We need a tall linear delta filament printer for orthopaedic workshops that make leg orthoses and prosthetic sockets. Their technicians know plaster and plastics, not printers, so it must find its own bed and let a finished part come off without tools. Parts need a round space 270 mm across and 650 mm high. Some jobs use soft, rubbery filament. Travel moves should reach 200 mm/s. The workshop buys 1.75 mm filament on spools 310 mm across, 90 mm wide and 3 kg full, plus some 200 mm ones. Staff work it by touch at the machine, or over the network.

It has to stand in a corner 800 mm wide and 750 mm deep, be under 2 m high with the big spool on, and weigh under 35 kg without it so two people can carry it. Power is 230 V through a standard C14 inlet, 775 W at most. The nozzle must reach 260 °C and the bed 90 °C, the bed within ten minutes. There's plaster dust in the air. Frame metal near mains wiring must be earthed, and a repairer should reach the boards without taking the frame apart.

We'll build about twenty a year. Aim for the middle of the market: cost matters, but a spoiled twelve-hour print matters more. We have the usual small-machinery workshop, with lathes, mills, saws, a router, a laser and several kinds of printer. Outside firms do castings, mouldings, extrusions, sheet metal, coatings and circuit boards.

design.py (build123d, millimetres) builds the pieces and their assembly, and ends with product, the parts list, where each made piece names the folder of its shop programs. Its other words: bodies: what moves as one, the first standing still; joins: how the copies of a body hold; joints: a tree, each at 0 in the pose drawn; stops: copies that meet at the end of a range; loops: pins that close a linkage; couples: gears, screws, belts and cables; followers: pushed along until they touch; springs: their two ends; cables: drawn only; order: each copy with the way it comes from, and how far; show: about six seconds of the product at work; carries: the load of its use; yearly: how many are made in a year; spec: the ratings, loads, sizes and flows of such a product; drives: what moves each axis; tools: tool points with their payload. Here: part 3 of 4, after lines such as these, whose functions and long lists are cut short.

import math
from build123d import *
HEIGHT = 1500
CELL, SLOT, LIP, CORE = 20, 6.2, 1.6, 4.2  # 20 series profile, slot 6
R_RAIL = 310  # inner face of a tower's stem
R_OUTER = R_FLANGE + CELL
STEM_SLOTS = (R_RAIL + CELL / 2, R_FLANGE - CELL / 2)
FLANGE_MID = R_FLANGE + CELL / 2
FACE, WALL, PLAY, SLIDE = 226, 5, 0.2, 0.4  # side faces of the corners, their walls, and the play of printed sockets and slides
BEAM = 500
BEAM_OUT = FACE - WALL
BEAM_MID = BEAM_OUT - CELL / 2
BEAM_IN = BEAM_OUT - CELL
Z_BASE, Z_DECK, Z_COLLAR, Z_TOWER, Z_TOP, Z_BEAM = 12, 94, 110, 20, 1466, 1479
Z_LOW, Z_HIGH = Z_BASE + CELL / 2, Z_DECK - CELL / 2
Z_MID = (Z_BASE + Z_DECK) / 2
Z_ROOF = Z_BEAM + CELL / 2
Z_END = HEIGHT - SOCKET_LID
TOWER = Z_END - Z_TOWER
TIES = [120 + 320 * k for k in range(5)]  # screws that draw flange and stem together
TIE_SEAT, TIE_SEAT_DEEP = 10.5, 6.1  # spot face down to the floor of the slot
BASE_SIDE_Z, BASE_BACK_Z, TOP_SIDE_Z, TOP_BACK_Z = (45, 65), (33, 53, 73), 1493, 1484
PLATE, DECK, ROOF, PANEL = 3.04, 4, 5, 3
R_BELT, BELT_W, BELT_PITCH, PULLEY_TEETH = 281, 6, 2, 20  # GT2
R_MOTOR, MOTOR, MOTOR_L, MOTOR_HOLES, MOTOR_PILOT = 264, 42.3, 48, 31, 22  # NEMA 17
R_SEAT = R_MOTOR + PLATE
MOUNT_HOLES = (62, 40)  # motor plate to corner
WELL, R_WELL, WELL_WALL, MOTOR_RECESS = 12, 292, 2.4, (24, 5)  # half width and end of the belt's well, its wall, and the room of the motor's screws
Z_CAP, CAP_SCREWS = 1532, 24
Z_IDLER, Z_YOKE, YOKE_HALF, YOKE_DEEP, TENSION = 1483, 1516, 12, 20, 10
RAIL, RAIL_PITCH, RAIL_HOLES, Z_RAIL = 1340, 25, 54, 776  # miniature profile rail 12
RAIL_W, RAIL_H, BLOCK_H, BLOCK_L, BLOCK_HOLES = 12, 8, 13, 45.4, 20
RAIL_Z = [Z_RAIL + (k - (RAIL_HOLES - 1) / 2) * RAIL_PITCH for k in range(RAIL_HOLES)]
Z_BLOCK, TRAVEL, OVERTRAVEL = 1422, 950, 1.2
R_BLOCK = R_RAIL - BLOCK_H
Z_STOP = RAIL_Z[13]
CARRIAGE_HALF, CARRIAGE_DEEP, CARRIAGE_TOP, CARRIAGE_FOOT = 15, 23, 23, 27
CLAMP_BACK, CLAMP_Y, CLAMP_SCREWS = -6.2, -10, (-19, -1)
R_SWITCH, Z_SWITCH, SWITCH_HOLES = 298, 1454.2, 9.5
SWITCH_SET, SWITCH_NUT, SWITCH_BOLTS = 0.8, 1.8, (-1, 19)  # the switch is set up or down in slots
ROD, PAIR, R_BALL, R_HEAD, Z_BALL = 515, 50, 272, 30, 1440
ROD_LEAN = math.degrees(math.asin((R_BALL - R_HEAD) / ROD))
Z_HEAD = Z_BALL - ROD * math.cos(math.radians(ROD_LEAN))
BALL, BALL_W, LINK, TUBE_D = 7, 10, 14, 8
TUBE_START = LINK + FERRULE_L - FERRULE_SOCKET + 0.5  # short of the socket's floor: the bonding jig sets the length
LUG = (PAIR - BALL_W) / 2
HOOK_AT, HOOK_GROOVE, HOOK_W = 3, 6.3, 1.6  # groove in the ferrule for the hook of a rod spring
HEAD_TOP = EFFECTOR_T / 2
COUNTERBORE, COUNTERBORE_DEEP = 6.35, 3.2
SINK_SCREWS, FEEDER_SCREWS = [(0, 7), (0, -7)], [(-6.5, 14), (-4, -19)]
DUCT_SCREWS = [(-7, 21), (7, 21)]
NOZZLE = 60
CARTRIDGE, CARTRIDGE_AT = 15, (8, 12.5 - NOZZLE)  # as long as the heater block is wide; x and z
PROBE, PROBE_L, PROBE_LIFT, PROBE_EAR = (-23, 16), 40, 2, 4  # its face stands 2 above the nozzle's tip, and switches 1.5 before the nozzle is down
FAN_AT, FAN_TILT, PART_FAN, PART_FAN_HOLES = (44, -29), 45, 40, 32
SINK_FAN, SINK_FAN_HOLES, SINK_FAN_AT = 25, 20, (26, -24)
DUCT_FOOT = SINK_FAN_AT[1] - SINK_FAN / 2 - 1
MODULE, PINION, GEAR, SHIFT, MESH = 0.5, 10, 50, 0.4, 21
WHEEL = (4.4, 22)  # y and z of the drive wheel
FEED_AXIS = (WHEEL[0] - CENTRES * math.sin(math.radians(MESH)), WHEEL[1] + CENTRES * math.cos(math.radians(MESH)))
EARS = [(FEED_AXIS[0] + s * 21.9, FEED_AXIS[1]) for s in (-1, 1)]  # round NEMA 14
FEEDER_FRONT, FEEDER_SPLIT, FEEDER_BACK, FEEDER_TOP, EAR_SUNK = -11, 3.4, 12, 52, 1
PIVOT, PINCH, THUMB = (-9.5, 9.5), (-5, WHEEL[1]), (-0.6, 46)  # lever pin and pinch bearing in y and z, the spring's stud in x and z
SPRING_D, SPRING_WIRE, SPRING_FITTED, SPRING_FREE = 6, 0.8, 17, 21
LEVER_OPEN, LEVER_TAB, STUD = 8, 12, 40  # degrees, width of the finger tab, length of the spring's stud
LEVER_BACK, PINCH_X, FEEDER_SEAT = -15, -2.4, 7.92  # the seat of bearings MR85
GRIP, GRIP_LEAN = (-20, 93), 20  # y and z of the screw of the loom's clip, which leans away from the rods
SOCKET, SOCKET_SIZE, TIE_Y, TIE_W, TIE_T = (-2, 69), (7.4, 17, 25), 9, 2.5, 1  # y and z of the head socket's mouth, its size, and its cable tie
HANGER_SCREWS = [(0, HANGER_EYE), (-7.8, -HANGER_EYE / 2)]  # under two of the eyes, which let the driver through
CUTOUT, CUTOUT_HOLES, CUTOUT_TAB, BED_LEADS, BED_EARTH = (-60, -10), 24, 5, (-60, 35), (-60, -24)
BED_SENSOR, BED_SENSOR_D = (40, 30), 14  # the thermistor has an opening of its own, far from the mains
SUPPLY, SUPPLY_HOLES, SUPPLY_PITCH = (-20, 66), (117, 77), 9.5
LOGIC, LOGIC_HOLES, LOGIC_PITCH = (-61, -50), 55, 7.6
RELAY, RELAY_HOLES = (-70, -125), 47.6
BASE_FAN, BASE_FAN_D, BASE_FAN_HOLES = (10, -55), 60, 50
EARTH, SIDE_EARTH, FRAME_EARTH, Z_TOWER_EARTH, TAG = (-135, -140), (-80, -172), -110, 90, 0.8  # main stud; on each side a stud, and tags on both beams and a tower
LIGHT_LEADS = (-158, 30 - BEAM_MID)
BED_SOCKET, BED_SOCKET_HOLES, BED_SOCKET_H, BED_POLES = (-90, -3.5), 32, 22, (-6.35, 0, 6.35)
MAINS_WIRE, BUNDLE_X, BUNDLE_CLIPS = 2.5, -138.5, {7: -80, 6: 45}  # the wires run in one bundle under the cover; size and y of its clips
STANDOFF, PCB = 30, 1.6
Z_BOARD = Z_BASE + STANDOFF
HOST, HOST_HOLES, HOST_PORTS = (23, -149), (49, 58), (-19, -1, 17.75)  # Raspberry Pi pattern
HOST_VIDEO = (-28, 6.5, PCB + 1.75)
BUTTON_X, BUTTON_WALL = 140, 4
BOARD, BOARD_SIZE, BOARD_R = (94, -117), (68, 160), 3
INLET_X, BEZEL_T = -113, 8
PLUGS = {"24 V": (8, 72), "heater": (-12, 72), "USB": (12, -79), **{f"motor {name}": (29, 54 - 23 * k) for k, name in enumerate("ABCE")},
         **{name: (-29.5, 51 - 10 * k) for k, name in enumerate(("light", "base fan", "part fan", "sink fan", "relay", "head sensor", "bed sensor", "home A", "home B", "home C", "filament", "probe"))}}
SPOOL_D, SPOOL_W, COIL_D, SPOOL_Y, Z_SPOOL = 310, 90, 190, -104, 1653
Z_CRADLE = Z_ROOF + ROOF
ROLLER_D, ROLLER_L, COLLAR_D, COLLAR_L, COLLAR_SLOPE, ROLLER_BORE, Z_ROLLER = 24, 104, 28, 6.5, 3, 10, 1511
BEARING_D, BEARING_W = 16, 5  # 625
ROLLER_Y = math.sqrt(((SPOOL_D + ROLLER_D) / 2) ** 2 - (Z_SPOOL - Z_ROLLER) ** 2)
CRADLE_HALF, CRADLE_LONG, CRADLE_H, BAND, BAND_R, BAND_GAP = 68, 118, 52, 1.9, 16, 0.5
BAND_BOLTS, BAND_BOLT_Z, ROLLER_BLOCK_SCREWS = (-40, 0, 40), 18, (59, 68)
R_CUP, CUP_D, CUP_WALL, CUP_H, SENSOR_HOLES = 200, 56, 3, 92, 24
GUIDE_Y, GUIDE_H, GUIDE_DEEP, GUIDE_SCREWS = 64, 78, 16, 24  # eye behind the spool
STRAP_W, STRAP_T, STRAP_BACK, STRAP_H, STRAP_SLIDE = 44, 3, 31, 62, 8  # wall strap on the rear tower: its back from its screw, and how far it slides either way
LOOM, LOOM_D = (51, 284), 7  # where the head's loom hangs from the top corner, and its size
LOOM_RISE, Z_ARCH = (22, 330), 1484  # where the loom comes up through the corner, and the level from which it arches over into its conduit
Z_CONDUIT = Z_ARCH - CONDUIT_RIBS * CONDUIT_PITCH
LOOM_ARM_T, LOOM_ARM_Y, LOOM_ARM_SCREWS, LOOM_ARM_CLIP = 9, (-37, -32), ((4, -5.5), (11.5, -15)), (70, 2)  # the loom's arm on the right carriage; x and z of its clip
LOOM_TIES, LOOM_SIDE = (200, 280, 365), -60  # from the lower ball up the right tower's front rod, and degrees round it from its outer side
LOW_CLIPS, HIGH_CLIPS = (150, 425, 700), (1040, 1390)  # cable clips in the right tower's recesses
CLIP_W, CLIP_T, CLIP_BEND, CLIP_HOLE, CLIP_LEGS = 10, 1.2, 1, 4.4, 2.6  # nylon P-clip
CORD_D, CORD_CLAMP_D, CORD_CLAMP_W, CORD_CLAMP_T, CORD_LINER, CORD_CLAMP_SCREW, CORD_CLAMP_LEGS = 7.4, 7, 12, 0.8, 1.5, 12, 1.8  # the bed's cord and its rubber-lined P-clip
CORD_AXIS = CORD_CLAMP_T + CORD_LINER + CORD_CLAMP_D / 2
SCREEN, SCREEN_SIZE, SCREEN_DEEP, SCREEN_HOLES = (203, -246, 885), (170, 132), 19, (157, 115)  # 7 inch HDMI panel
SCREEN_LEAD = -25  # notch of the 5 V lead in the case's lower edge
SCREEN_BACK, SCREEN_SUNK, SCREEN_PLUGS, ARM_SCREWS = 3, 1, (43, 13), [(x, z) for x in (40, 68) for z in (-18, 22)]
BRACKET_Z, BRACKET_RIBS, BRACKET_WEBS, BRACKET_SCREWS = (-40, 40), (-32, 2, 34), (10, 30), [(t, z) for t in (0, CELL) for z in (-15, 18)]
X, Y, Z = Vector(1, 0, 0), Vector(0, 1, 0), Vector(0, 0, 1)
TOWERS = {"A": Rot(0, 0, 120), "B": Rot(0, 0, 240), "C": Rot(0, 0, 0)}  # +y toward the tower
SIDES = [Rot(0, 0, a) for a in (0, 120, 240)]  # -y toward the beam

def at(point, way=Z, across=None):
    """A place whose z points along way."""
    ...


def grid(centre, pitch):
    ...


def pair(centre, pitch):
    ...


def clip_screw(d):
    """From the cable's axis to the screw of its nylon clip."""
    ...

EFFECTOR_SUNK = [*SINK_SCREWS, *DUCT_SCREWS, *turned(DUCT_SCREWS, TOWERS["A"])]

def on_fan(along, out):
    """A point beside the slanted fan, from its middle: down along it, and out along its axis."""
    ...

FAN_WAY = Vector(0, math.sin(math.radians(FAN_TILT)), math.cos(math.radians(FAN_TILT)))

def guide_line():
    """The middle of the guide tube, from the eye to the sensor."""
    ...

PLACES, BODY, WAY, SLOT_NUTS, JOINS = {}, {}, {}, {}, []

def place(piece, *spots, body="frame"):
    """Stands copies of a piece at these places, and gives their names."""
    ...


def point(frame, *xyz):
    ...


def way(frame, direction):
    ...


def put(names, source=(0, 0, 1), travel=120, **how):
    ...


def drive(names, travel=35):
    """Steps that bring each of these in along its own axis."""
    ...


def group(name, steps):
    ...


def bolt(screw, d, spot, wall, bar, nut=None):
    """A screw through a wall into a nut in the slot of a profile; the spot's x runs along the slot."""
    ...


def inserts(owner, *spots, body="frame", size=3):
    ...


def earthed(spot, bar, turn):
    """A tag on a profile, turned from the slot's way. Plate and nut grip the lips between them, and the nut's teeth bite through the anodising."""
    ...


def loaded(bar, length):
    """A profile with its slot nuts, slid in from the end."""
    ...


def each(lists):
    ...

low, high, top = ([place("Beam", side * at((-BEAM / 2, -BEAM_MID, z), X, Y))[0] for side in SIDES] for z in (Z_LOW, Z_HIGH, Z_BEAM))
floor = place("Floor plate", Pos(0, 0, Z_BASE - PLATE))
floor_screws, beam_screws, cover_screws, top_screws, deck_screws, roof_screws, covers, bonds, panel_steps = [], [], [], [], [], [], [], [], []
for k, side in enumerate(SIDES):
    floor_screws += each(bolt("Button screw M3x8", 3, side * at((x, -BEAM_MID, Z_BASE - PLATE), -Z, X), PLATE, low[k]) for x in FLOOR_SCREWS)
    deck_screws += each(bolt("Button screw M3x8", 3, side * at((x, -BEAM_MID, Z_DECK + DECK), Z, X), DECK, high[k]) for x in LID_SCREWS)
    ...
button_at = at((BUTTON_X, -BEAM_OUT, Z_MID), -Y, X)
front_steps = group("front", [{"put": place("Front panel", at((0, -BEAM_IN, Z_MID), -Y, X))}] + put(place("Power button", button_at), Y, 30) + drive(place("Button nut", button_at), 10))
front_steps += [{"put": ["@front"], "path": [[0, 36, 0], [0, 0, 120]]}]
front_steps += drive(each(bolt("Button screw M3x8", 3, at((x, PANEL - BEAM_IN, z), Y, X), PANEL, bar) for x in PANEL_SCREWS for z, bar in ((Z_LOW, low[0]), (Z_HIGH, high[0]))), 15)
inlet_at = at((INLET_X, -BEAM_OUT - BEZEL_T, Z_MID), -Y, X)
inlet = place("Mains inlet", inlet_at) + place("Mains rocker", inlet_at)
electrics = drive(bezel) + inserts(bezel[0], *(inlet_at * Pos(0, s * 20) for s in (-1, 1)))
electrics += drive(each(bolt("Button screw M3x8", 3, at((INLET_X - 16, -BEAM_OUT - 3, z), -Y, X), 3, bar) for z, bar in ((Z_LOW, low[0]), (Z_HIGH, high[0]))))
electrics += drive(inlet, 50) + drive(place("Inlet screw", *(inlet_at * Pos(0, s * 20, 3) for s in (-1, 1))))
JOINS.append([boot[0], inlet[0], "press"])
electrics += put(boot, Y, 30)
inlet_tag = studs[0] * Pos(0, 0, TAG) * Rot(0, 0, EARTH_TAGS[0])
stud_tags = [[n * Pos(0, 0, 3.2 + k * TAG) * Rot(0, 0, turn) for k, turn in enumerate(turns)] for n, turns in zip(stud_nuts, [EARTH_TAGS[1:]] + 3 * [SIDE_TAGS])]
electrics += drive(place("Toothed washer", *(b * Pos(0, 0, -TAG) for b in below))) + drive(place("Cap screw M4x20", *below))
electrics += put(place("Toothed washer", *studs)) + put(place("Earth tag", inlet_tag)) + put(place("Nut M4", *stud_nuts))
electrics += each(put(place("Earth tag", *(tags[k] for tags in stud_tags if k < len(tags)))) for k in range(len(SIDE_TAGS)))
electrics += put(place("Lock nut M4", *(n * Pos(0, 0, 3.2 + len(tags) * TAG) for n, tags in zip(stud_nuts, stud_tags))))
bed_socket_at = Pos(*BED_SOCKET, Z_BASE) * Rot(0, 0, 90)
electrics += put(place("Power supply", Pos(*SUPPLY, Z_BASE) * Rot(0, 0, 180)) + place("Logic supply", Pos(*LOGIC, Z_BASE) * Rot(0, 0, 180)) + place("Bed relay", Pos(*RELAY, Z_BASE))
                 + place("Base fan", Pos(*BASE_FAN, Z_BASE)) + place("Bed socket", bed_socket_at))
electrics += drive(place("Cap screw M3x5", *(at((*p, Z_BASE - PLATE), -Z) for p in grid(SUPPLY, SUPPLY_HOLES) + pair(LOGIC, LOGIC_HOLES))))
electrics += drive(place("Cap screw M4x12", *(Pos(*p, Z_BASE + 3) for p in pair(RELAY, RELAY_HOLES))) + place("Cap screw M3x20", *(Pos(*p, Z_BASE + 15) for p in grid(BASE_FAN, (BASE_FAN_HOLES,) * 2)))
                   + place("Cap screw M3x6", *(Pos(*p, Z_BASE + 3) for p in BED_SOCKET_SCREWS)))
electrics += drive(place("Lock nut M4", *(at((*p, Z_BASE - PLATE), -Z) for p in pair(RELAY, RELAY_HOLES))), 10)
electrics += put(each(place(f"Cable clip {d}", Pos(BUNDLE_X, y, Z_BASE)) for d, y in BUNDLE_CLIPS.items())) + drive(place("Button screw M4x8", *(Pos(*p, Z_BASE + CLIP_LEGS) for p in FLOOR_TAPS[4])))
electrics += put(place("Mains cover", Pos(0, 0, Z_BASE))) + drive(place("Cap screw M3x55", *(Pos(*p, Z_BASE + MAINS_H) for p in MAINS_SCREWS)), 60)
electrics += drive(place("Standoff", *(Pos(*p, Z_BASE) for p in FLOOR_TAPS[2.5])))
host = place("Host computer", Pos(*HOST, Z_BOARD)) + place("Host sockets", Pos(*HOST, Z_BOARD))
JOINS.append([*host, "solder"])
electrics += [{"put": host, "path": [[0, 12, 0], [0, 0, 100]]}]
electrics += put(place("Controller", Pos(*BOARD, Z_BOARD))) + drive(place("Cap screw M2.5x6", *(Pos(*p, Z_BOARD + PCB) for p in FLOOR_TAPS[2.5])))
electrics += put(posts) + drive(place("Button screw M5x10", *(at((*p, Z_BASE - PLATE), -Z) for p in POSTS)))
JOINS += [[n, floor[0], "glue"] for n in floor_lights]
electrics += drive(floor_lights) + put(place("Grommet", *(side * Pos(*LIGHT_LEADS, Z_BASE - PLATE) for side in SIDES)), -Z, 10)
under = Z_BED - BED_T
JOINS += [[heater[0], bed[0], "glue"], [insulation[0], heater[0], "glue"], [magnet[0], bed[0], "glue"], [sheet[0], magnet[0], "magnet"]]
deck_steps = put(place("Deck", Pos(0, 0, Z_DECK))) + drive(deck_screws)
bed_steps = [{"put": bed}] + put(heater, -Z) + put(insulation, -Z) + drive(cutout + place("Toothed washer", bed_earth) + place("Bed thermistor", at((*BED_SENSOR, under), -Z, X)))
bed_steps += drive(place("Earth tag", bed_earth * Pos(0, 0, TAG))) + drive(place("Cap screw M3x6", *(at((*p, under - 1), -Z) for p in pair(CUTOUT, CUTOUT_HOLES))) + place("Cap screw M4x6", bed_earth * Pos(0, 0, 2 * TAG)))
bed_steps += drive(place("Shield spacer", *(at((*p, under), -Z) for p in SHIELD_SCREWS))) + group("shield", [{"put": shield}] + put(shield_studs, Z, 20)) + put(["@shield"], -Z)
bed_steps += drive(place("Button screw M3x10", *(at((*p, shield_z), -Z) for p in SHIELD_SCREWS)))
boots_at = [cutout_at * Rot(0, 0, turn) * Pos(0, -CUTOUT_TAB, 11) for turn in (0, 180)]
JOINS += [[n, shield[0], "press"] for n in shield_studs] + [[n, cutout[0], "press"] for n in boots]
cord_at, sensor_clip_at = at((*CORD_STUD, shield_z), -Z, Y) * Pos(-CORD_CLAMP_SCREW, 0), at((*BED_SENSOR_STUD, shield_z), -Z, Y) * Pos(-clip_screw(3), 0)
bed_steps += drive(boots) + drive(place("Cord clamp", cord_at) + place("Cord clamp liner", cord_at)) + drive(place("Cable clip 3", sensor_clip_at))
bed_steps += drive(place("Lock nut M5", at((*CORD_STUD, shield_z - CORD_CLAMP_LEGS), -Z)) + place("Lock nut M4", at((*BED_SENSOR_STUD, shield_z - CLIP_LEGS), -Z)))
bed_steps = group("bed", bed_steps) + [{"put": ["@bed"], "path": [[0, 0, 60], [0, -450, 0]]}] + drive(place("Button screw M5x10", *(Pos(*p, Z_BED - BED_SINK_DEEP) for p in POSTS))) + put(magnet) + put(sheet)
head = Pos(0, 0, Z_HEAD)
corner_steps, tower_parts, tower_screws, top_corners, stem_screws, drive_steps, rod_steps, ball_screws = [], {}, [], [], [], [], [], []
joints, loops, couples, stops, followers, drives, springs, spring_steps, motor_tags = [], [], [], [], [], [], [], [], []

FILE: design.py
for name, tower in TOWERS.items():
    inward, sideways, outward = way(tower, -Y), way(tower, X), way(tower, Y)
    car, rotor, wheel = f"carriage {name}", f"motor {name}", f"idler {name}"

    corner = place("Base corner", tower * Pos(0, 0, Z_BASE))
    face = tower * at((0, R_MOTOR, Z_MID), Y, X)
    motor = place("Tower motor", face) + place("Tower motor stator", face) + place("Tower motor shaft", face, body=rotor)
    hub = face * Pos(0, 0, R_BELT - R_MOTOR - 11.5)
    pulley = place("Pulley", hub, body=rotor)
    corner_steps += group(rotor, [{"put": motor}] + drive(place("Motor plate", face)) + drive(place("Locked screw, nylon patch", *(face * Pos(*p, PLATE) for p in grid((0, 0), (MOTOR_HOLES,) * 2))))
                          + drive(pulley) + drive(place("Pulley set screw, thread lock", hub * at((7, 0, 3.5), X), hub * at((0, 7.5, 3.5), Y), body=rotor), 10))
    mounts = [tower * at((x, R_MOTOR, z), -Y) for x, z in grid((0, Z_MID), MOUNT_HOLES)]
    bond = tower * at((-MOUNT_HOLES[0] / 2, R_MOTOR, Z_MID + MOUNT_HOLES[1] / 2), -Y, -X)  # the second mount, whose longer screw also holds the motor's earth tag
    motor_tags.append(bond * Pos(0, 0, TAG))
    corner_steps += group(f"corner {name}", [{"put": corner}] + inserts(corner[0], *(m * Pos(0, 0, -PLATE) for m in mounts)) + put(["@" + rotor], inward) + drive(place("Button screw M3x8", mounts[0], *mounts[2:]))
                          + drive(place("Motor toothed washer", bond)) + drive(place("Motor earth tag", motor_tags[-1])) + drive(place("Button screw M3x10", bond * Pos(0, 0, 2 * TAG))))
    corner_steps += put([f"@corner {name}"])

    stem, flange = place("Tower stem", tower * Pos(0, R_RAIL + CELL, Z_TOWER) * Rot(0, 0, 90))[0], place("Tower flange", tower * Pos(0, FLANGE_MID, Z_TOWER))[0]
    seats = [tower * at((0, R_OUTER - TIE_SEAT_DEEP, z), Y, Z) for z in TIES]
    washers, ties = place("Washer M5", *seats), each(bolt("Cap screw M5x20", 5, s * Pos(0, 0, 1), CELL - TIE_SEAT_DEEP + 1, stem) for s in seats)
    seat = tower * at((0, R_RAIL, 0), -Y, Z)
    rail = place("Rail", seat * Pos(Z_RAIL, 0, 0)) + place("Rail block", seat * Pos(Z_BLOCK, 0, 0), body=car)
    rail_screws = each(bolt("Cap screw M3x8", 3, seat * Pos(z, 0, 3.5), 3.5, stem) for z in RAIL_Z[:-2:4] + RAIL_Z[-3:-2])
    stop = place("Rail stop", seat * Pos(Z_STOP, 0, 0))
    side_of_stem = tower * at((-CELL / 2, R_SWITCH, Z_SWITCH), X, -Y)
    bracket = place("Switch bracket", side_of_stem)
    switch = place("Home switch", side_of_stem) + place("Home switch plunger", side_of_stem, body=f"plunger {name}")
    fittings = put([f"@{flange} with nuts"], outward) + drive(washers) + drive(ties) + put(rail, inward) + drive(rail_screws + stop)
    fittings += drive(bolt("Cap screw M3x16", 3, seat * Pos(Z_STOP, 0, 12), 12, stem))
    fittings += group(f"switch {name}", [{"put": bracket}] + drive(switch) + drive(place("Nut M2", *(side_of_stem * at((*p, SWITCH_NUT - WALL), -Z, Y) for p in pair((0, 0), SWITCH_HOLES))))
                      + drive(place("Cap screw M2x12", *(side_of_stem * Pos(*p, 6.4) for p in pair((0, 0), SWITCH_HOLES)))))
    fittings += put([f"@switch {name}"], way(tower, -X)) + drive(each(bolt("Button screw M5x10", 5, tower * at((-CELL / 2 - WALL, STEM_SLOTS[0], Z_SWITCH - y), -X, Z), WALL, stem) for y in SWITCH_BOLTS))
    if name != "A":  # the left tower's tag is on its top
        fittings += earthed(seat * Pos(Z_TOWER_EARTH, 0, 0), stem, 90)
    tower_parts[name] = (stem, flange, fittings)
    for s in (-1, 1):
        tower_screws += each(bolt("Cap screw M5x10", 5, tower * at((s * (CELL / 2 + WALL), STEM_SLOTS[1], z), s * X, Z), WALL, stem) for z in BASE_SIDE_Z)
        tower_screws += each(bolt("Cap screw M5x10", 5, tower * at((s * CELL, R_OUTER + WALL, z), Y, Z), WALL, flange) for z in BASE_BACK_Z)
        stem_screws += each(bolt("Cap screw M4x10", 4, tower * at((s * (CELL / 2 + WALL), r, TOP_SIDE_Z), s * X, Z), WALL, stem) for r in STEM_SLOTS)
    stem_screws += each(bolt("Cap screw M5x10", 5, tower * at((x, R_OUTER + WALL, TOP_BACK_Z), Y, Z), WALL, flange) for x in (-CELL, 0, CELL))
    top_corners += place("Top corner", tower * Pos(0, 0, Z_TOP))
    drive_steps += put(place("Foot", tower * Pos(0, FLANGE_MID, Z_BASE)), -Z) + drive(place("Button screw M5x25", tower * at((0, FLANGE_MID, Z_BASE - 4.5), -Z)))

    axle, cap = tower * at((0, R_BELT, Z_IDLER), Y, X), tower * Pos(0, R_BELT, HEIGHT)
    idler = place("Idler", axle, body=wheel) + place("Idler hub", axle)
    drive_steps += group(f"yoke {name}", [{"put": place("Idler yoke", tower * Pos(0, R_BELT, Z_IDLER))}] + put(idler, -Z) + put(place("Dowel 5x20", axle * Pos(0, 0, -YOKE_DEEP / 2)), outward)
                         + put(place("Lock nut M5", tower * at((0, R_BELT, Z_YOKE - 5), -Z, X)), sideways))
    drive_steps += put([f"@yoke {name}"]) + put(place("Tensioner cap", cap)) + drive(place("Tapping screw 2.9x13", *(cap * Pos(*p, 3) for p in pair((0, 0), 2 * CAP_SCREWS))) + place("Button screw M5x30", cap * Pos(0, 0, Z_CAP - HEIGHT)))
    slider = tower * Pos(0, R_BLOCK, Z_BLOCK)
    carriage = place("Carriage", slider, body=car)
    belt = place("Belt", tower * at((0, R_BELT, Z_MID), -Y, X))
    spacer = place("Ball spacer", tower * at((0, R_BALL, Z_BALL), X), body=car)
    JOINS.append([spacer[0], carriage[0], "glue"])
    carriage_steps = [{"put": carriage}] + drive(spacer, 45)
    if name == "B":
        arm_clip_at = slider * at((LOOM_ARM_CLIP[0], LOOM_ARM_Y[0], LOOM_ARM_CLIP[1]), -Y, X)
        arm_screw_at = arm_clip_at * Pos(clip_screw(LOOM_D), 0)
        carriage_steps += put(place("Loom arm", slider, body=car)) + drive(place("Tapping screw 2.9x16", *(slider * Pos(*p, CARRIAGE_TOP + LOOM_ARM_T) for p in LOOM_ARM_SCREWS), body=car))
        carriage_steps += drive(place("Cable clip 7", arm_clip_at, body=car)) + drive(place("Lock nut M4", arm_screw_at * at((0, 0, -4), -Z), body=car), 20)
        carriage_steps += drive(place("Button screw M4x12", arm_screw_at * Pos(0, 0, CLIP_LEGS), body=car))
    drive_steps += group(car, carriage_steps) + put(["@" + car], inward)
    drive_steps += drive(place("Locked screw, nylon patch", *(slider * at((x, -3, z), -Y) for x, z in grid((0, 0), (BLOCK_HOLES,) * 2)), body=car)) + [{"put": belt, "in_place": "wound"}]
    drive_steps += put(place("Belt clamp", slider, body=car), sideways, 30) + drive(place("Tapping screw 2.9x16", *(slider * at((CARRIAGE_HALF - 2, CLAMP_Y, z), X) for z in CLAMP_SCREWS), body=car))

    for k, s in enumerate((-1, 1)):
        rod = f"rod {name}{k + 1}"
        lower = tower * Pos(s * PAIR / 2, R_HEAD, Z_HEAD) * Rot(-ROD_LEAN, 0, 0)
        ends = [lower, lower * Pos(0, 0, ROD) * Rot(180, 0, 0)]
        tube, ferrules, links = place("Rod tube", lower * Pos(0, 0, TUBE_START), body=rod), place("Rod ferrule", *(e * Pos(0, 0, LINK) for e in ends), body=rod), place("Ball link", *ends, body=rod)
        balls = place("Link ball", ends[0] * Rot(0, 90, 0), body="head") + place("Link ball", ends[1] * Rot(0, 90, 0), body=car)
        JOINS += [[f, tube[0], "glue"] for f in ferrules]  # the links' studs go in with thread lock
        rod_steps += group(rod, [{"put": tube}] + each(put([f], way(e, -Z), 30) + put([link, ball], way(e, -Z), 30) for e, f, link, ball in zip(ends, ferrules, links, balls)))
        rod_steps += put(["@" + rod], way(tower, s * X), 20)
        ball_screws += place("Link screw, thread lock", tower * at((s * (LUG + BALL_W), R_HEAD, Z_HEAD), s * X), body="head")
        if rod == "rod B2":
            ties_at = [lower * Pos(0, 0, along) * Rot(0, 0, LOOM_SIDE) for along in LOOM_TIES]
            loom_ties = place("Loom tie", *ties_at, body=rod)
            JOINS += [[n, tube[0], "tie"] for n in loom_ties]
        if not k:
            for hook in (e * at((0, 0, LINK + HOOK_AT), X, Y) for e in ends):
                tie = place("Rod spring", hook, body=rod)
                spring_steps.append({"put": tie, "in_place": "opened"})
                springs.append({"copy": tie[0], "from": [rod, point(hook, 0, 0, 0)], "to": [f"rod {name}2", point(hook, 0, 0, PAIR)]})
        swivel = {"type": "ball", "axis": sideways, "range": {"tilt": [-22, 22], "lean": [-22, 22], "turn": [-30, 30]}}
        joints.append({"name": rod, "on": car, "moves": rod, "at": point(ends[1], 0, 0, 0), **swivel})
        if rod == "rod A1":
            joints.append({"name": "effector", "on": rod, "moves": "head", "at": point(lower, 0, 0, 0), **swivel})
        else:
            loops.append({"between": [rod, "head"], "type": "ball", "at": point(lower, 0, 0, 0), "axis": sideways})
    rod_steps += drive(place("Cap screw M3x65", tower * at((-LUG - BALL_W, R_BALL, Z_BALL), -X), body=car), 70) + drive(place("Lock nut M3", tower * at((LUG + BALL_W, R_BALL, Z_BALL), X), body=car), 10)

    joints += [{"name": name, "type": "slide", "on": "frame", "moves": car, "at": point(slider, 0, 0, 0), "axis": [0, 0, 1], "range": [-TRAVEL, OVERTRAVEL]},
               {"name": rotor, "type": "hinge", "on": "frame", "moves": rotor, "at": point(face, 0, 0, 0), "axis": inward},
               {"name": wheel, "type": "hinge", "on": "frame", "moves": wheel, "at": point(axle, 0, 0, 0), "axis": inward},
               {"name": f"home {name}", "type": "slide", "on": "frame", "moves": f"plunger {name}", "at": point(side_of_stem, 2.5, 8.9, 3.2), "axis": [0, 0, 1], "range": [0, 1]}]
    couples += [{"follows": rotor, "drive": name, "ratio": 360 / (PULLEY_TEETH * BELT_PITCH), "between": [pulley[0], carriage[0]], "cable": True},
                {"follows": wheel, "drive": rotor, "between": [idler[0], pulley[0]], "belt": belt[0]}]
    stops += [{"joint": name, "at": -TRAVEL, "between": [rail[1], stop[0]]}, {"joint": name, "at": OVERTRAVEL, "between": [carriage[0], bracket[0]]}]
    followers.append({"joint": f"home {name}", "between": [switch[1], carriage[0]], "toward": -1})
    # At 1.7 A peak the motor holds 0.33 N m, 52 N at the belt, and gives about 30 N at 300 mm/s.
    drives.append({"joint": name, "by": [motor[0], motor[2]], "rated": 26, "peak": 50, "speed": 300, "brake": False})

right = TOWERS["B"]
clips = [(side, z, 12 if side > 0 and z in LOW_CLIPS else 7) for side in (-1, 1) for z in LOW_CLIPS + HIGH_CLIPS]
clip_steps = drive(each(place(f"Cable clip {d}", right * at((side * CELL / 2, STEM_SLOTS[0] + clip_screw(d), z), side * X, -Y)) for side, z, d in clips))
clip_steps += drive(each(bolt("Button screw M4x8", 4, right * at((side * (CELL / 2 + CLIP_LEGS), STEM_SLOTS[0], z), side * X, Z), CLIP_LEGS, tower_parts["B"][0]) for side, z, d in clips))
conduit = place("Loom conduit", right * Pos(*LOOM, Z_CONDUIT))
JOINS.append([conduit[0], top_corners[1], "snap"])
clip_steps += put(conduit, -Z, Z_ARCH - Z_CONDUIT) + [{"put": loom_ties, "in_place": "tied"}]
tower_earth = TOWERS["A"] * at((0, FLANGE_MID, Z_END), Z, -Y)
clip_steps += drive(place("Tower toothed washer", tower_earth)) + drive(place("Tower earth tag", tower_earth * Pos(0, 0, TAG))) + drive(place("Button screw M5x10", tower_earth * Pos(0, 0, 2 * TAG)))
strap_at = TOWERS["C"] * Pos(0, FLANGE_MID, HEIGHT)
clip_steps += put(place("Wall strap", strap_at)) + drive(place("Cap screw M5x16", strap_at * Pos(0, 0, STRAP_T)))
tower_light = place("Tower light", at((CELL / 2, STEM_SLOTS[0] - 4, Z_RAIL), X, Z))
JOINS.append([tower_light[0], tower_parts["C"][0], "glue"])

# Head
effector = place("Effector", head, body="head")
hot_end = each(place(piece, head, body="head") for piece in ("Heat sink", "Heater block", "Heater sock")) + place("Nozzle", head * Pos(0, 0, -NOZZLE), body="head")
left = TOWERS["A"] * head
fan_bracket, duct = place("Fan bracket", left, body="head"), place("Sink duct", head, body="head")
slant, sink_fan_at = left * at((0, *on_fan(0, -5)), FAN_WAY, X), head * at((0, *SINK_FAN_AT), Y, X)
head_steps = group("part cooling", [{"put": fan_bracket}] + inserts(fan_bracket[0], *(left * Pos(*p, -HEAD_TOP) for p in DUCT_SCREWS), body="head") + drive(place("Part fan", slant, body="head"))
                   + drive(place("Tapping screw 2.9x16", *(left * at((x, *on_fan(-PART_FAN_HOLES / 2, 5)), FAN_WAY) for x, _ in pair((0, 0), PART_FAN_HOLES)), body="head")))
head_steps += group("sink cooling", [{"put": duct}] + inserts(duct[0], *(head * Pos(*p, -HEAD_TOP) for p in DUCT_SCREWS), body="head") + drive(place("Sink fan", sink_fan_at, body="head"))
                    + drive(place("Tapping screw 2.2x16", *(sink_fan_at * Pos(*p, 10) for p in grid((0, 0), (SINK_FAN_HOLES,) * 2)), body="head"))
                    + put(place("Probe", head * Pos(*PROBE, PROBE_LIFT - NOZZLE), body="head"), -Z, 40)
                    + drive(place("Probe nut", head * at((*PROBE, DUCT_FOOT + PROBE_EAR), Z, Y), head * at((*PROBE, DUCT_FOOT), -Z, Y), body="head"), 25))
feeder, feeder_plate = place("Feeder body", head, body="head"), place("Feeder plate", head, body="head")

toward_gear = Vector(0, WHEEL[0] - FEED_AXIS[0], WHEEL[1] - FEED_AXIS[1])
shaft = head * at((0, *WHEEL), X, -toward_gear) * Rot(0, 0, 180 / GEAR)
feed_gear = place("Feeder gear", shaft, body="feeder gear")
races = [place("Feeder bearing", shaft * Pos(0, 0, z), body="head") + place("Feeder bearing inner ring", shaft * Pos(0, 0, z), body="feeder gear") for z in (-7.5, FEEDER_BACK - 4)]
feed_motor = place("Feeder motor", head * at((FEEDER_BACK, *FEED_AXIS), -X, Y), body="head") + place("Feeder pinion", head * at((FEEDER_BACK, *FEED_AXIS), -X, toward_gear), body="feeder motor")
lever, pinch_at = place("Feeder lever", head, body="lever"), head * at((PINCH_X, *PINCH), X)
pinch = place("Pinch bearing", pinch_at, body="pinch wheel") + place("Pinch bearing inner ring", pinch_at, body="lever")
pinch_pin, pivot_pin = place("Dowel 3x8", head * at((-4.7, *PINCH), X), body="lever"), place("Dowel 3x16", head * at((-8.1, *PIVOT), X), body="head")
spring_at = head * at((THUMB[0], LEVER_BACK, THUMB[1]), -Y)
spring, thumb = place("Feeder spring", spring_at, body="head"), place("Thumb nut", spring_at * Pos(0, 0, SPRING_FITTED), body="head")
spring_stud = place("Spring stud, nylon patch", head * at((THUMB[0], -4 - STUD, THUMB[1]), -Y), body="head")
springs.append({"copy": spring[0], "from": ["lever", point(spring_at, 0, 0, 0)], "to": ["head", point(spring_at, 0, 0, SPRING_FITTED)]})
socket_at, head_clip_at = head * Pos(FEEDER_BACK, *SOCKET), head * at((FEEDER_BACK, *GRIP), X, Y) * Rot(0, 0, GRIP_LEAN) * Pos(-clip_screw(LOOM_D), 0)
head_socket, head_plug, socket_tie = place("Head socket", socket_at, body="head"), place("Head plug", socket_at, body="head"), place("Socket tie", head * Pos(FEEDER_BACK, TIE_Y, SOCKET[1]), body="head")
JOINS += [[socket_tie[0], feeder_plate[0], "tie"], [socket_tie[0], head_socket[0], "tie"], [head_plug[0], head_socket[0], "snap"]]
# The inner rings are a light push fit on the shaft, shut in between its shoulders and the seats
JOINS += [[races[0][0], feeder[0], "press"], [races[1][0], feeder_plate[0], "press"], *([r[1], feed_gear[0], "press"] for r in races), [pinch_pin[0], lever[0], "glue"]]
head_steps += group("lever", [{"put": lever}] + put(pinch, Y) + put(pinch_pin, X))
head_steps += group("feeder back", [{"put": feeder_plate}] + put(races[1], -X) + put(feed_motor, X) + put(head_socket, X) + [{"put": socket_tie, "in_place": "tied"}])
head_steps += group("feeder", [{"put": feeder}] + inserts(feeder[0], *(head * at((*p, HEAD_TOP), -Z) for p in FEEDER_SCREWS), head * at((THUMB[0], -8, THUMB[1]), -Y), body="head")
                    + put(races[0], X) + put(pivot_pin, X) + put(["@lever"], X) + put(feed_gear, X) + put(["@feeder back"], X)
                    + drive(place("Cap screw M3x25", *(head * at((FEEDER_FRONT + EAR_SUNK, *ear), -X) for ear in EARS), body="head")) + drive(spring_stud) + drive(spring) + drive(thumb)
                    + put(place("Strap hanger", head * Pos(0, 0, FEEDER_TOP), body="head"))
                    + [{"put": [n], "path": [[0, 0, 14], [4 * p[0], 4 * p[1], 0]]} for p in HANGER_SCREWS for n in place("Tapping screw 2.2x13", head * Pos(*p, FEEDER_TOP + 3), body="head")]
                    + drive(place("Cable clip 7", head_clip_at, body="head")) + drive(place("Lock nut M4", head * at((FEEDER_BACK - 4, *GRIP), -X), body="head"), 20)
                    + drive(place("Button screw M4x12", head * at((FEEDER_BACK + CLIP_LEGS, *GRIP), X), body="head")))
head_steps += group("head", [{"put": effector}] + put(hot_end, -Z) + put(place("Heater cartridge", head, body="head"), Y) + drive(place("Set screw M3x5", head * at((16, 0, CARTRIDGE_AT[1]), X), body="head"), 10)
                    + put(place("Filament liner", head, body="head")) + put(["@part cooling"], -Z) + put(["@sink cooling"], Y)
                    + drive(place("Cap screw M3x10", *(head * Pos(*p, HEAD_TOP - COUNTERBORE_DEEP) for p in EFFECTOR_SUNK), body="head")) + put(["@feeder"])
                    + drive(place("Cap screw M3x12", *(head * at((*p, -HEAD_TOP), -Z) for p in FEEDER_SCREWS), body="head"), 14))
head_steps += [{"put": ["@head"], "path": [[0, 0, -62], [0, 10, 0], [0, 0, -140]]}] + drive(ball_screws, 22) + spring_steps + put(head_plug, -Y, 10)
joints += [{"name": "E", "type": "hinge", "on": "head", "moves": "feeder gear", "at": point(head, 0, *WHEEL), "axis": [1, 0, 0]},
           {"name": "motor E", "type": "hinge", "on": "head", "moves": "feeder motor", "at": point(head, FEEDER_BACK, *FEED_AXIS), "axis": [1, 0, 0]},
           {"name": "lever", "type": "hinge", "on": "head", "moves": "lever", "at": point(head, 0, *PIVOT), "axis": [1, 0, 0], "range": [0, LEVER_OPEN]},
           {"name": "pinch wheel", "type": "hinge", "on": "lever", "moves": "pinch wheel", "at": point(head, 0, *PINCH), "axis": [1, 0, 0]}]
couples.append({"follows": "motor E", "drive": "E", "ratio": -GEAR / PINION, "between": [feed_motor[1], feed_gear[0]]})
# Drawn at its stop, 0.85 from the wheel: the filament opens the lever by 4 degrees, and is then pinched with 55 N.
# 15 N on the tab opens it fully. The thumb nut can slacken the spring and still stay on its stud.
stops += [{"joint": "lever", "at": angle, "between": [lever[0], feeder[0]]} for angle in (0, LEVER_OPEN)]
# At 0.8 A the motor holds 0.08 N m, 0.36 at the wheel; 0.2 N m pushes the filament with 45 N.
drives.append({"joint": "E", "by": feed_motor, "rated": 0.2, "peak": 0.35, "speed": 720})

# Roof, spool cradle and filament sensor
roof = place("Roof", Pos(0, 0, Z_ROOF))
roof_steps, rollers = put(roof) + drive(roof_screws), []
for end, turn in (("front", 0), ("rear", 180)):
    half = Pos(0, SPOOL_Y, Z_CRADLE) * Rot(0, 0, turn)
    yoke, spindle, roller = place("Roller block", half), half * at((0, -ROLLER_Y, Z_ROLLER - Z_CRADLE), X), f"{end} roller"
    rollers += place("Spool roller", spindle, body=roller)
    bearings = [place("Roller bearing", seat, body=roller) + place("Roller bearing inner ring", seat) for seat in (spindle * Rot(a, 0, 0) * Pos(0, 0, ROLLER_L / 2 - BEARING_W) for a in (0, 180))]
    JOINS += [[b[0], rollers[-1], "press"] for b in bearings]
    feet = [half * at((s * ROLLER_BLOCK_SCREWS[0], -ROLLER_BLOCK_SCREWS[1], 0), -Z) for s in (-1, 1)]
    bolts = [half * at((x, -CRADLE_LONG, BAND_BOLT_Z), -Y, X) for x in BAND_BOLTS]
    roof_steps += group(roller, [{"put": rollers[-1:]}] + each(drive(b) for b in bearings))
    roof_steps += group(f"{end} cradle", [{"put": yoke}] + inserts(yoke[0], *feet) + put(["@" + roller]) + drive(place("Roller axle", spindle * Pos(0, 0, -66)), 140)
                        + put(place("Cradle band", half), way(half, -Y)) + put(place("Nut M5", *(b * Pos(0, 0, -BAND - 8 - 4.7) for b in bolts))) + drive(place("Cap screw M5x16", *bolts)))
    roof_steps += put([f"@{end} cradle"]) + drive(place("Button screw M3x10", *(f * Pos(0, 0, ROOF) for f in feet)))
    joints.append({"name": roller, "type": "hinge", "on": "frame", "moves": roller, "at": point(spindle, 0, 0, 0), "axis": [1, 0, 0]})
cup_at, spool_at = right * Pos(0, R_CUP, Z_CRADLE), at((0, SPOOL_Y, Z_SPOOL), X, Y) * Rot(0, 0, 55)
roof_steps += put(place("Filament sensor", cup_at)) + drive(place("Button screw M3x10", *(cup_at * at((*p, -ROOF), -Z) for p in pair((0, 0), SENSOR_HOLES))))
cup = place("Sensor cup", cup_at)
JOINS.append([cup[0], roof[0], "glue"])
roof_steps += put(cup + place("Cable hood", right * Pos(0, FLANGE_MID, HEIGHT))) + drive(place("Button screw M5x25", right * Pos(0, FLANGE_MID, HEIGHT + 12)), 90)
guide, guide_tube = place("Filament guide", Pos(0, GUIDE_Y, Z_CRADLE)), place("Guide tube", Pos(0, 0, 0))
feet = [at((*p, Z_CRADLE), -Z) for p in pair((0, GUIDE_Y), GUIDE_SCREWS)]
eye_at = at((0, GUIDE_Y + GUIDE_DEEP / 2, Z_CRADLE + GUIDE_H), Y)
fitting = place("Tube fitting", eye_at)
JOINS += [[guide_tube[0], collet, "press"] for collet in (fitting[0], "Filament sensor-1")]
roof_steps += group("guide", [{"put": guide}] + inserts(guide[0], *feet) + inserts(guide[0], eye_at, size=6) + drive(fitting)) + put(["@guide"]) + drive(place("Button screw M3x10", *(f * Pos(0, 0, ROOF) for f in feet)))
roof_steps += [{"put": guide_tube, "in_place": "threaded"}]
spool = place("Spool", spool_at, body="spool") + place("Filament", spool_at, body="spool")
roof_steps += put(spool, Z, 200)
# The spool has no axle: its rims roll on the two rollers and turn them
joints.append({"name": "spool", "type": "hinge", "on": "frame", "moves": "spool", "at": [0, SPOOL_Y, Z_SPOOL], "axis": [1, 0, 0], "lifts_off": True})

# Screen and plugs
glass = at(SCREEN, -Y, X)
rear = glass * Pos(0, 0, -SCREEN_DEEP - SCREEN_BACK)
screen_steps = group("screen", [{"put": place("Screen case", glass)}] + put(place("Touchscreen", glass) + place("Touchscreen board", glass), Y) + put(place("Screen back", glass), Y)
                     + drive(place("Tapping screw 2.9x19", *(rear * at((*p, SCREEN_SUNK), -Z) for p in grid((0, 0), SCREEN_HOLES)))) + put(place("Screen bracket", Pos(0, 0, SCREEN[2])), Y)
                     + drive(place("Tapping screw 2.9x13", *(rear * at((*p, -6), -Z) for p in ARM_SCREWS))))
screen_steps += put(["@screen"], way(right, Y)) + drive(each(bolt("Button screw M5x10", 5, right * at((t, R_OUTER + WALL, SCREEN[2] + z), Y, Z), WALL, tower_parts["B"][1]) for t, z in BRACKET_SCREWS))
port = [at((HOST[0] + x, HOST[1] - 55, Z_BOARD + PCB + z), -Y, X) for x, z in zip(HOST_PORTS, (4.5, 4.5, 6))]
jack = [glass * at((82.4, y, -12.3), X, Y) for y in SCREEN_PLUGS]
mains_at = inlet_at * at((-13.5, 0, 3), Z, Y)
plugs = place("USB plug", *port[:2]) + place("Network plug", port[2]) + place("Video plug", jack[0]) + place("Touch plug", jack[1]) + place("Mains plug", mains_at)
video_at, bed_plug_at = Pos(*HOST, Z_BOARD) * at(HOST_VIDEO, -X, Y), bed_socket_at * Pos(0, 0, BED_SOCKET_H)
plugs += place("Host video plug", video_at) + place("Bed plug", bed_plug_at)
# The sockets' spring contacts hold the plugs, and a latch the network plug
JOINS += [[n, socket, "press"] for n, socket in zip(plugs, host[1:] * 3 + ["Touchscreen board-1"] * 2 + inlet[:1] + host[:1] + ["Bed socket-1"])]

order = [{"put": floor}] + each(loaded(bar, BEAM) + put([f"@{bar} with nuts"]) for bar in low) + drive(floor_screws) + corner_steps
order += each(loaded(bar, BEAM) + put([f"@{bar} with nuts"]) for bar in high) + drive(beam_screws + covers) + drive(cover_screws) + bonds + front_steps + electrics + deck_steps
for name, (stem, flange, fittings) in tower_parts.items():
    order += loaded(flange, TOWER) + group(f"tower {name}", [{"put": [stem]}] + put(SLOT_NUTS[stem], Z, TOWER) + fittings) + put([f"@tower {name}"])
order += drive(tower_screws, 70) + drive(tower_light) + put(top_corners) + drive(stem_screws, 80) + each(loaded(bar, BEAM) + put([f"@{bar} with nuts"]) for bar in top) + drive(top_screws)
order += drive_steps + rod_steps + head_steps + roof_steps + screen_steps + clip_steps + drive(plugs[:-2])
order += [{"put": plugs[-2:-1], "path": [[-8, 0, 0], [0, 0, 20], [0, 60, 0], [0, 0, 100]]}] + put(plugs[-1:])
order += panel_steps + bed_steps  # last, when all leads are plugged in through the deck's opening


def lead(d, finish, *stations):
    """A cable through points of the frame, or through (body, point) and (body, point, direction)."""
    given = [s if isinstance(s[0], str) else ("frame", s) for s in stations]
    stations = given[:1]
    for a, b in zip(given, given[1:]):
        run = Vector(*b[1]) - Vector(*a[1])
        if a[0] == b[0] and run.length > 100 and all(len(s) == 2 or Vector(*s[2]).get_angle(run) < 1 for s in (a, b)):  # a long run lies straight
            stations += [(a[0], tuple(Vector(*a[1]) + run.normalized() * s), tuple(run)) for s in (25, run.length - 25)]
        stations.append(b)
    spots = [Vector(*s[1]) for s in stations]
    runs = [(b - a) / (b - a).length ** 2 for a, b in zip(spots, spots[1:])]
    ways = [Vector(*s[2]) if len(s) > 2 else a + b for s, a, b in zip(stations, runs[:1] + runs, runs + runs[-1:])]
    return {"d": d, "finish": finish, "through": [[s[0], [round(v, 2) for v in p], [round(v, 3) for v in w.normalized()]] for s, p, w in zip(stations, spots, ways)]}


def twin(d, *stations, colours=None, ends=((), ())):
    """Both cores of a two-wire lead, side by side; where they part, each goes on to its own end."""
    stations = [s if isinstance(s[0], str) else ("frame", s) for s in stations]
    return [lead(d, colour, *((body, tuple(Vector(*p) + Vector(0.3, 0.3, 0.25) * side * d), *more) for body, p, *more in stations), *end)
            for colour, side, end in zip(colours or (RED_LEAD, BLACK_LEAD), (1, -1), ends)]


def local(frame, *spots):
    return [point(frame, *spot) for spot in spots]


def from_board(name, high=68):
    """The first points of a lead that leaves a plug of the controller."""
    x, y = BOARD[0] + PLUGS[name][0], BOARD[1] + PLUGS[name][1]
    return [(x, y, Z_BOARD + PCB + 7), (x, y, high - 8)]


def heading(spot, direction, body="frame"):
    """A point of a cable, with the way it runs there."""
    return (body, tuple(spot), tuple(direction))


def into_tower(tower, lane, z, t, r):
    """From the base, under the deck and along a lane of a corner's tunnel, into the recess of its tower."""
    return [point(tower, lane, 245, z), *(heading(point(tower, lane, end, z), way(tower, Y)) for end in (R_SEAT, R_WELL + 4)), heading(point(tower, t, r, z + 34), Z)]


def backward(stations):
    return [heading(s[1], -Vector(*s[2]), s[0]) if isinstance(s[0], str) and len(s) > 2 else s for s in stations[::-1]]


def through(frame, direction, length, *xyz, body="frame"):
    """Both ends of a straight run, whose middle is given in a frame."""
    return [heading(point(frame, *(Vector(*xyz) + direction * end * length / 2)), way(frame, direction), body) for end in (-1, 1)]


def from_tag(tag):
    return through(tag, X, 3, 11.5, 0, TAG / 2)


def bundled(d, k, count):
    """One of the mains wires that run side by side through a clip on the floor."""
    return through(Pos(BUNDLE_X, BUNDLE_CLIPS[d], Z_BASE + CLIP_T + d / 2) * Rot(0, 360 * k / count, 0), Y, CLIP_W, (d - MAINS_WIRE) / 2, 0, 0)


def terminal(spot, out=10):
    """The straight end of a wire that comes from -x."""
    return [heading((spot[0] - out, *spot[1:]), X), heading(spot, X)]


def from_bay(spot):
    """From a low-voltage terminal, up in its bay outside the mains cover, and back over the supply."""
    x, y, z = spot
    return [heading(spot, -X), heading((x - 5, y, z), -X), heading((x - 17, y, z + 12), Z), heading((x - 5, y, z + 24), X)]


def on_head(*xyz):
    return ("head", point(head, *xyz))


# Supply rails
#   230 V, 6.3 A fuse: inlet and rocker -> both supplies; -> bed relay -> bed plug -> thermal cut-out -> bed heater, 500 W. The rocker cuts everything.
#     In the base its wires run clipped to the floor under the mains cover, which no other lead enters. From the plug a sheathed cord leads to a clamp on the bed.
#   Earth: inlet -> main stud on the floor plate -> both supplies, and through the bed plug to the bed plate and its shield.
#     On each side a stud on the floor plate has a wire of its own to the lower beam, to the upper beam, to a tower and to that tower's motor plate. The panels are plastic, and the top beams are far from the mains.
#   24 V, 6.5 A: power supply -> controller, 5 A fuse -> four stepper drivers, hot end 40 W, three fans, light strips, relay input, probe.
#   3.3 V, 1 A: converter on the controller -> microcontroller, the drivers' logic and the sensors.
#   5 V, 5 A: logic supply -> host and screen.
# Loads and inputs
#   Motors A, B, C, 1.7 A peak a phase: drivers A2, A3, A4 and plugs "motor A" to "motor C", four cores each. Open loop, without brake or encoder.
#   Home switches: plugs "home A" to "home C", two cores each, in the flange's inner slot: black on the common tab, red on the normally closed one.
#   Feeder motor, 0.8 A, on driver A5; heater, thermistor, two fans and probe: head socket and plug, and the head loom, 15 cores, by the right tower, its carriage and its front rod.
#   Bed thermistor, relay, base fan and filament sensor: a lead and a plug each. The four light strips share a plug. The red button shuts the host down.
#   On the controller the plugs that carry 24 V are JST XH, and those of thermistors, home switches and filament sensor JST PH: neither kind fits the other's socket.
#   A lead of several cores is drawn as one, and the plugs on the controller and the motors are left out
BLACK_LEAD, RED_LEAD, GREY_LEAD, LIVE, NEUTRAL, GREEN = "black rubber", "#b3203c plastic", "light grey plastic", "brown plastic", "blue plastic", "green plastic"
HEAT_PROOF = ("red PTFE plastic", "white PTFE plastic")
TABS = BEZEL_T + BEAM_OUT - 32
live, neutral, earth = ([(INLET_X + x, -TABS, Z_MID + z), (INLET_X + 0.8 * x, 6 - TABS, Z_MID + 0.8 * z), (INLET_X + 0.3 * x, 9.5 - TABS, Z_MID + 0.4 * z),
                         *((INLET_X + 0.1 * x, y - TABS, Z_MID + 0.3 * z) for y in (15, 25))] for x, z in ((18, 5), (18, -5), (-14, -5)))  # from the tabs through the boot's neck
neutral_pole, earth_pole, live_pole = ((BED_SOCKET[0] - 4, BED_SOCKET[1] - y, Z_BASE + 8) for y in BED_POLES)
big = [(SUPPLY[0] - 76, SUPPLY[1] + SUPPLY_PITCH * (3 - k), Z_BASE + 19.5) for k in range(7)]  # L, N, earth, -, -, +, +
small = [(LOGIC[0] - 36, LOGIC[1] + LOGIC_PITCH * (2 - k), Z_BASE + 19.5) for k in range(5)]  # L, N, earth, -, +
cord = through(cord_at, Y, 22, 0, 0, CORD_AXIS)
sensor_sleeve = through(sensor_clip_at, Y, 16, 0, 0, CLIP_T + 1.5)
boot_mouths = [[heading(point(boot, x, 0, 11), way(boot, X)) for x in (-13, -6)] for boot in boots_at]
beam_tags = [[side * at((FRAME_EARTH, PLATE + TAG - BEAM_IN, z), Y, X) for z in (Z_LOW, Z_HIGH)] for side in SIDES]
to_towers = [[*from_tag(tags[2]), *local(side, (-59, -160, 27), (-64, -161, 58), (-100, -165, 78), (-150, -150, 84))] for side, tags in zip(SIDES, stud_tags[1:])]
relay = [[(x + math.copysign(out, x - RELAY[0]), y, Z_BASE + 16) for out in (14, 1)] for x, y in grid(RELAY, (44, 25.4))]  # load, load, control, control
CLIP_7, CLIP_12 = ((CELL / 2 + CLIP_T + d / 2, STEM_SLOTS[0] + clip_screw(d)) for d in (7, 12))  # the clips' axes on the right tower
SPLIT = (FEEDER_BACK + SOCKET_SIZE[0] / 2, SOCKET[0] + SOCKET_SIZE[1], SOCKET[1])  # where the head's leads leave their socket
SCREEN_SPLIT = (-60, -76, 60)  # where the cores of the screen's lead leave their sheath
TO_CLOSED = [(-14.5, 284, 1461.5), (-9.5, 285.5, 1462), (-7, 290, 1462)]  # round the bracket's end to the home switch's inner tab
TO_COMMON = [(-14, 284.5, 1459.5), (-7, 287.5, 1459.5), (-2.5, 291, 1459.5), (-2, 298, 1460), (-7, 306, 1461)]  # and on past the tabs to its outer one
wrap = [heading(point(right, *LOOM, Z_CONDUIT), -Z), (208, -201, 815), (203, -215, 778), heading((198, -224, 750), (-0.2, -0.15, -1)), heading((175, -214, 722), (-0.87, 0.5, 0))]
down = [on_head(*p) for p in (SPLIT, (20, 23, 66), (32, 20, 48), (31, 15, 20), (25.5, 15, 0))]
tube_line = guide_line()
cables = [
    lead(7, BLACK_LEAD, point(mains_at, 0, 0, 43), (-137, -294, 52), (-165, -298, 44), (-215, -272, 24), (-270, -250, 4)),
    # Under the mains cover
    lead(MAINS_WIRE, LIVE, *live, (-116, -158, 52), (-118, -143, 38), *terminal(relay[0][1], 11)),
    lead(MAINS_WIRE, LIVE, *backward(terminal(relay[0][1], 16)), (-128, -124, 27), *bundled(7, 5, 6), (-134, -48, 25), *terminal(small[0], 18)),
    lead(MAINS_WIRE, LIVE, *backward(terminal(small[0])), (-128, -18, 32), *bundled(6, 3, 4), (-132, 83, 26), *terminal(big[0], 18)),
    lead(MAINS_WIRE, NEUTRAL, *neutral, (-120, -150, 48), (-134, -112, 29), *bundled(7, 4, 6), (-135, -53, 25), *terminal(small[1], 22)),
    lead(MAINS_WIRE, NEUTRAL, *backward(terminal(small[1], 16)), (-133, -22, 29), *bundled(6, 2, 4), (-134, 75, 25), *terminal(big[1], 22)),
    lead(MAINS_WIRE, GREEN, *earth, (-110, -160, 46), (-111, -154, 34), (-114, -158, 22), *backward(from_tag(inlet_tag))),
    lead(MAINS_WIRE, GREEN, *from_tag(stud_tags[0][0]), (-129, -112, 17), *bundled(7, 1, 6), (-133, -58, 23), *terminal(small[2], 23)),
    lead(MAINS_WIRE, GREEN, *from_tag(stud_tags[0][2]), *bundled(7, 3, 6), *bundled(6, 1, 4), (-133, 68, 23), *terminal(big[2], 24)),
    lead(MAINS_WIRE, NEUTRAL, *backward(terminal(neutral_pole, 22)), (-133, 16, 18), *bundled(6, 0, 4), (-131, 76, 22), *terminal(big[1], 16)),
    lead(MAINS_WIRE, GREEN, *from_tag(stud_tags[0][1]), *bundled(7, 2, 6), (-134, -22, 16), *terminal(earth_pole, 20)),
    lead(MAINS_WIRE, LIVE, *backward(terminal(relay[1][1], 22)), (-132, -102, 22), *bundled(7, 0, 6), (-130, -26, 17), *terminal(live_pole, 18)),
    # Earth wires of the frame
    *(lead(2.4, GREEN, *from_tag(tags[0]), point(side, -84, -193.5, 20), *backward(from_tag(beam[0]))) for side, tags, beam in zip(SIDES, stud_tags[1:], beam_tags)),
    *(lead(2.4, GREEN, *from_tag(tags[1]), *local(side, (-56, -181, 28), (-58, -187, 56), (-76, -194, 80)), *backward(from_tag(beam[1]))) for side, tags, beam in zip(SIDES, stud_tags[1:], beam_tags)),
    *(lead(2.4, GREEN, *start, *into_tower(tower, -22, 89, 0, 0)[:3], *backward(from_tag(tower * at((0, R_RAIL - PLATE - TAG, Z_TOWER_EARTH), -Y, -X))))
      for start, tower in zip(to_towers[1:], (TOWERS["B"], TOWERS["C"]))),
    *(lead(2.4, GREEN, *from_tag(tags[3]), *through(side, Z, 26, -92, -155, 41), *through(side, -X, 40, -126, -155, 68), *backward(from_tag(tag)))
      for side, tags, tag in zip(SIDES, stud_tags[1:], motor_tags)),  # to the motors, on the left over the mains cover
    # The bed's cord, silicone 3 x 1, is long enough to stand the bed on its edge on the deck. Behind the clamp its earth core is the longest.
    lead(CORD_D, "white rubber", heading(point(bed_plug_at, 0, 0, 18), Z), heading((-86, 26, 81), Y), heading((-83, 52, 81), Y), heading((-113, 82, 81), -X), heading((-143, 52, 84), -Y), heading((-143, 42, 85), -Y), *cord),
    lead(MAINS_WIRE, LIVE, *cord, *boot_mouths[0]),
    lead(MAINS_WIRE, NEUTRAL, *cord, (-80, 17, 88), (-70, 28, 84), heading((BED_LEADS[0] - 2, BED_LEADS[1], 96), Z), heading((BED_LEADS[0] - 2, BED_LEADS[1], under - 4.5), Z)),
    lead(MAINS_WIRE, GREEN, *cord, (-80, 2, 92), (-88, -16, 87), (-85, -31, 80), (-73, -30, 83), heading((BED_EARTH[0] - 11, BED_EARTH[1], 96), Z), heading((BED_EARTH[0] - 11, BED_EARTH[1], under - 1.5), Z)),
    lead(MAINS_WIRE, LIVE, *backward(boot_mouths[1]), heading((-36, -4, 82), Y), (-46, 24, 82), heading((BED_LEADS[0] + 2, BED_LEADS[1], 96), Z), heading((BED_LEADS[0] + 2, BED_LEADS[1], under - 4.5), Z)),
    # Low voltage
    *twin(1.2, heading((*BED_SENSOR, under - 7), -Z), heading((48, 30, 88), X), *sensor_sleeve, (108, 42, 84), (112, 76, 78), (80, 96, 76), (52, 66, 74), (42, -80, 74), *from_board("bed sensor")[::-1]),
    lead(3.2, "white plastic", *sensor_sleeve),
    *(lead(2.6, colour, *from_bay(big[k]), (20, 10 + s, 56), (102 + s, -26, 50), (BOARD[0] + PLUGS["24 V"][0] + s, BOARD[1] + PLUGS["24 V"][1] + 4, Z_BOARD + 6))
      for colour, k, s in ((BLACK_LEAD, 4, 2.5), (RED_LEAD, 5, -2.5))),  # minus to J1.1, plus to J1.2
    *(lead(2, colour, *from_bay(small[k]), (-20, -90 - s, 60), (36, -122 + s, 66), (HOST[0] + 24.5, -130 + s, 62), (HOST[0] + 24.5, -130 + s, Z_BOARD + 10)) for colour, k, s in ((BLACK_LEAD, 3, 0), (RED_LEAD, 4, 3))),
    *twin(1.2, point(button_at, 0, 0, -BUTTON_WALL - 10), (BUTTON_X, -190, 56), (120, -174, 76), (60, -170, 72), (HOST[0] + 24.5, -170, 62), (HOST[0] + 24.5, -170, Z_BOARD + 10)),
    *(lead(1.6, colour, *from_board("relay"), (20, -108, 68), (-18, relay[k][0][1] + 6, 36), *relay[k]) for colour, k in ((BLACK_LEAD, 2), (RED_LEAD, 3))),
    *twin(1.4, *from_board("base fan"), (50, -62, 58), (44, -58, 30), (BASE_FAN[0] + 30, BASE_FAN[1], Z_BASE + 8)),
    *twin(1.4, *from_board("light"), (80, 40, 72), (62, 190, 86), *into_tower(TOWERS["C"], 19, 85, 11, 316), (11, 316, Z_RAIL - 650)),
    *each(twin(1.4, *from_board("light"), *between, *local(side, (-140, -168, 72), (*LIGHT_LEADS, 50), (*LIGHT_LEADS, 20), (*LIGHT_LEADS, 8), (-146, 28 - BEAM_MID, 3), (-125, 26 - BEAM_MID, 7.5)))
          for side, between in zip(SIDES, ([(-60, -150, 78)], [(150, -50, 76)], [(0, 60, 78)]))),
    lead(3, BLACK_LEAD, *from_board("filament"), (140, -140, 80), *into_tower(right, -17, 83, -CLIP_7[0], CLIP_7[1] - 2),
         *local(right, (-CLIP_7[0], CLIP_7[1] - 2, 735), (-CLIP_7[0], CLIP_7[1], 1420), (-20, 332, 1445), (-20, 330, 1470), (-20, 330, 1500), (-10, 330, 1525), (-9, 330, 1548), (-2, 328, 1558), (0, 320, 1558))),
    lead(5, "white plastic", *local(right, (0, 320, 1558), (0, 285, 1566), (0, 245, 1587), (0, 222, 1589), (0, 212, 1568), (0, 209, Z_CRADLE + 50))),
    # Earth wire of the left tower, over its corner
    lead(2, GREEN, *local(TOWERS["A"], (0, 349, Z_END + 1.5), (0, 345, 1514), (0, 354, 1523), (0, 374, 1510), (0, 387, 1495), (4, 385, 1466), (22, 376, 1452), (35, 360, 1440), (31, 345, 1425), (20, 346, 1410),
                          (20, 353.5, 1385), (20, 353.5, 150)), *backward(to_towers[0] + into_tower(TOWERS["A"], 22, 86, 20, 345))),

    # Leads outside the front panel, and those of the screen
    lead(4, BLACK_LEAD, point(port[0], 0, 0, 32), (0, -252, 40), (12, -258, 12), (56, -256, 4), (104, -250, 24), (116, -238, 44), (BOARD[0] + PLUGS["USB"][0] + 2, -218, 49), (BOARD[0] + PLUGS["USB"][0], BOARD[1] + PLUGS["USB"][1], 49)),
    lead(4, BLACK_LEAD, point(port[1], 0, 0, 32), (22, -256, 36), (32, -280, 8), (70, -296, 3), (114, -274, 10), (126, -240, 44), (125, -215, 58), (132, -185, 70), (160, -125, 88), *into_tower(right, -22, 83, -CLIP_7[0], CLIP_7[1] + 1.5),
         *local(right, (-CLIP_7[0], CLIP_7[1] + 1.5, 732), (-33, 343, 752), (-40, 368, 775), (-15, 392, 810), (15, 405, 870)), (335, -234, 895), point(jack[1], 0, 0, 28)),
    lead(5.5, GREY_LEAD, point(port[2], 0, 0, 32), (46, -258, 42), (58, -284, 14), (88, -312, 3), (125, -318, 3)),
    lead(5, BLACK_LEAD, point(jack[0], 0, 0, 36), (354, -235, 916), (369, -235, 884), (353, -235, 844), (319, -233, 818), (284, -222, 806), *local(right, (26, 340, 770), (CLIP_12[0], CLIP_12[1] + 3.5, 735)),
         *backward(into_tower(right, 26, 84, CLIP_12[0], CLIP_12[1] + 3.5)), (140, -150, 84), *local(video_at, (0, -34, -50), (0, -34, 30), (0, -17, 47), (0, 0, 31), (0, 0, 26))),
    lead(2.6, BLACK_LEAD, point(glass, SCREEN_LEAD, -30, -8 - PCB), *through(glass, -Y, 8, SCREEN_LEAD, 1 - SCREEN_SIZE[1] / 2, 1.7 - SCREEN_DEEP), (185, -229, 788), (218, -229, 764), (254, -220, 767),
         *local(right, (30, 333, 768), (CLIP_12[0] + 4, CLIP_12[1] + 1, 735)), *backward(into_tower(right, 26, 89, CLIP_12[0] + 4, CLIP_12[1] + 1)), (140, -140, 84), (0, -110, 78), SCREEN_SPLIT),
    *(lead(1.3, colour, *from_bay(small[k]), SCREEN_SPLIT) for colour, k in ((BLACK_LEAD, 3), (RED_LEAD, 4))),
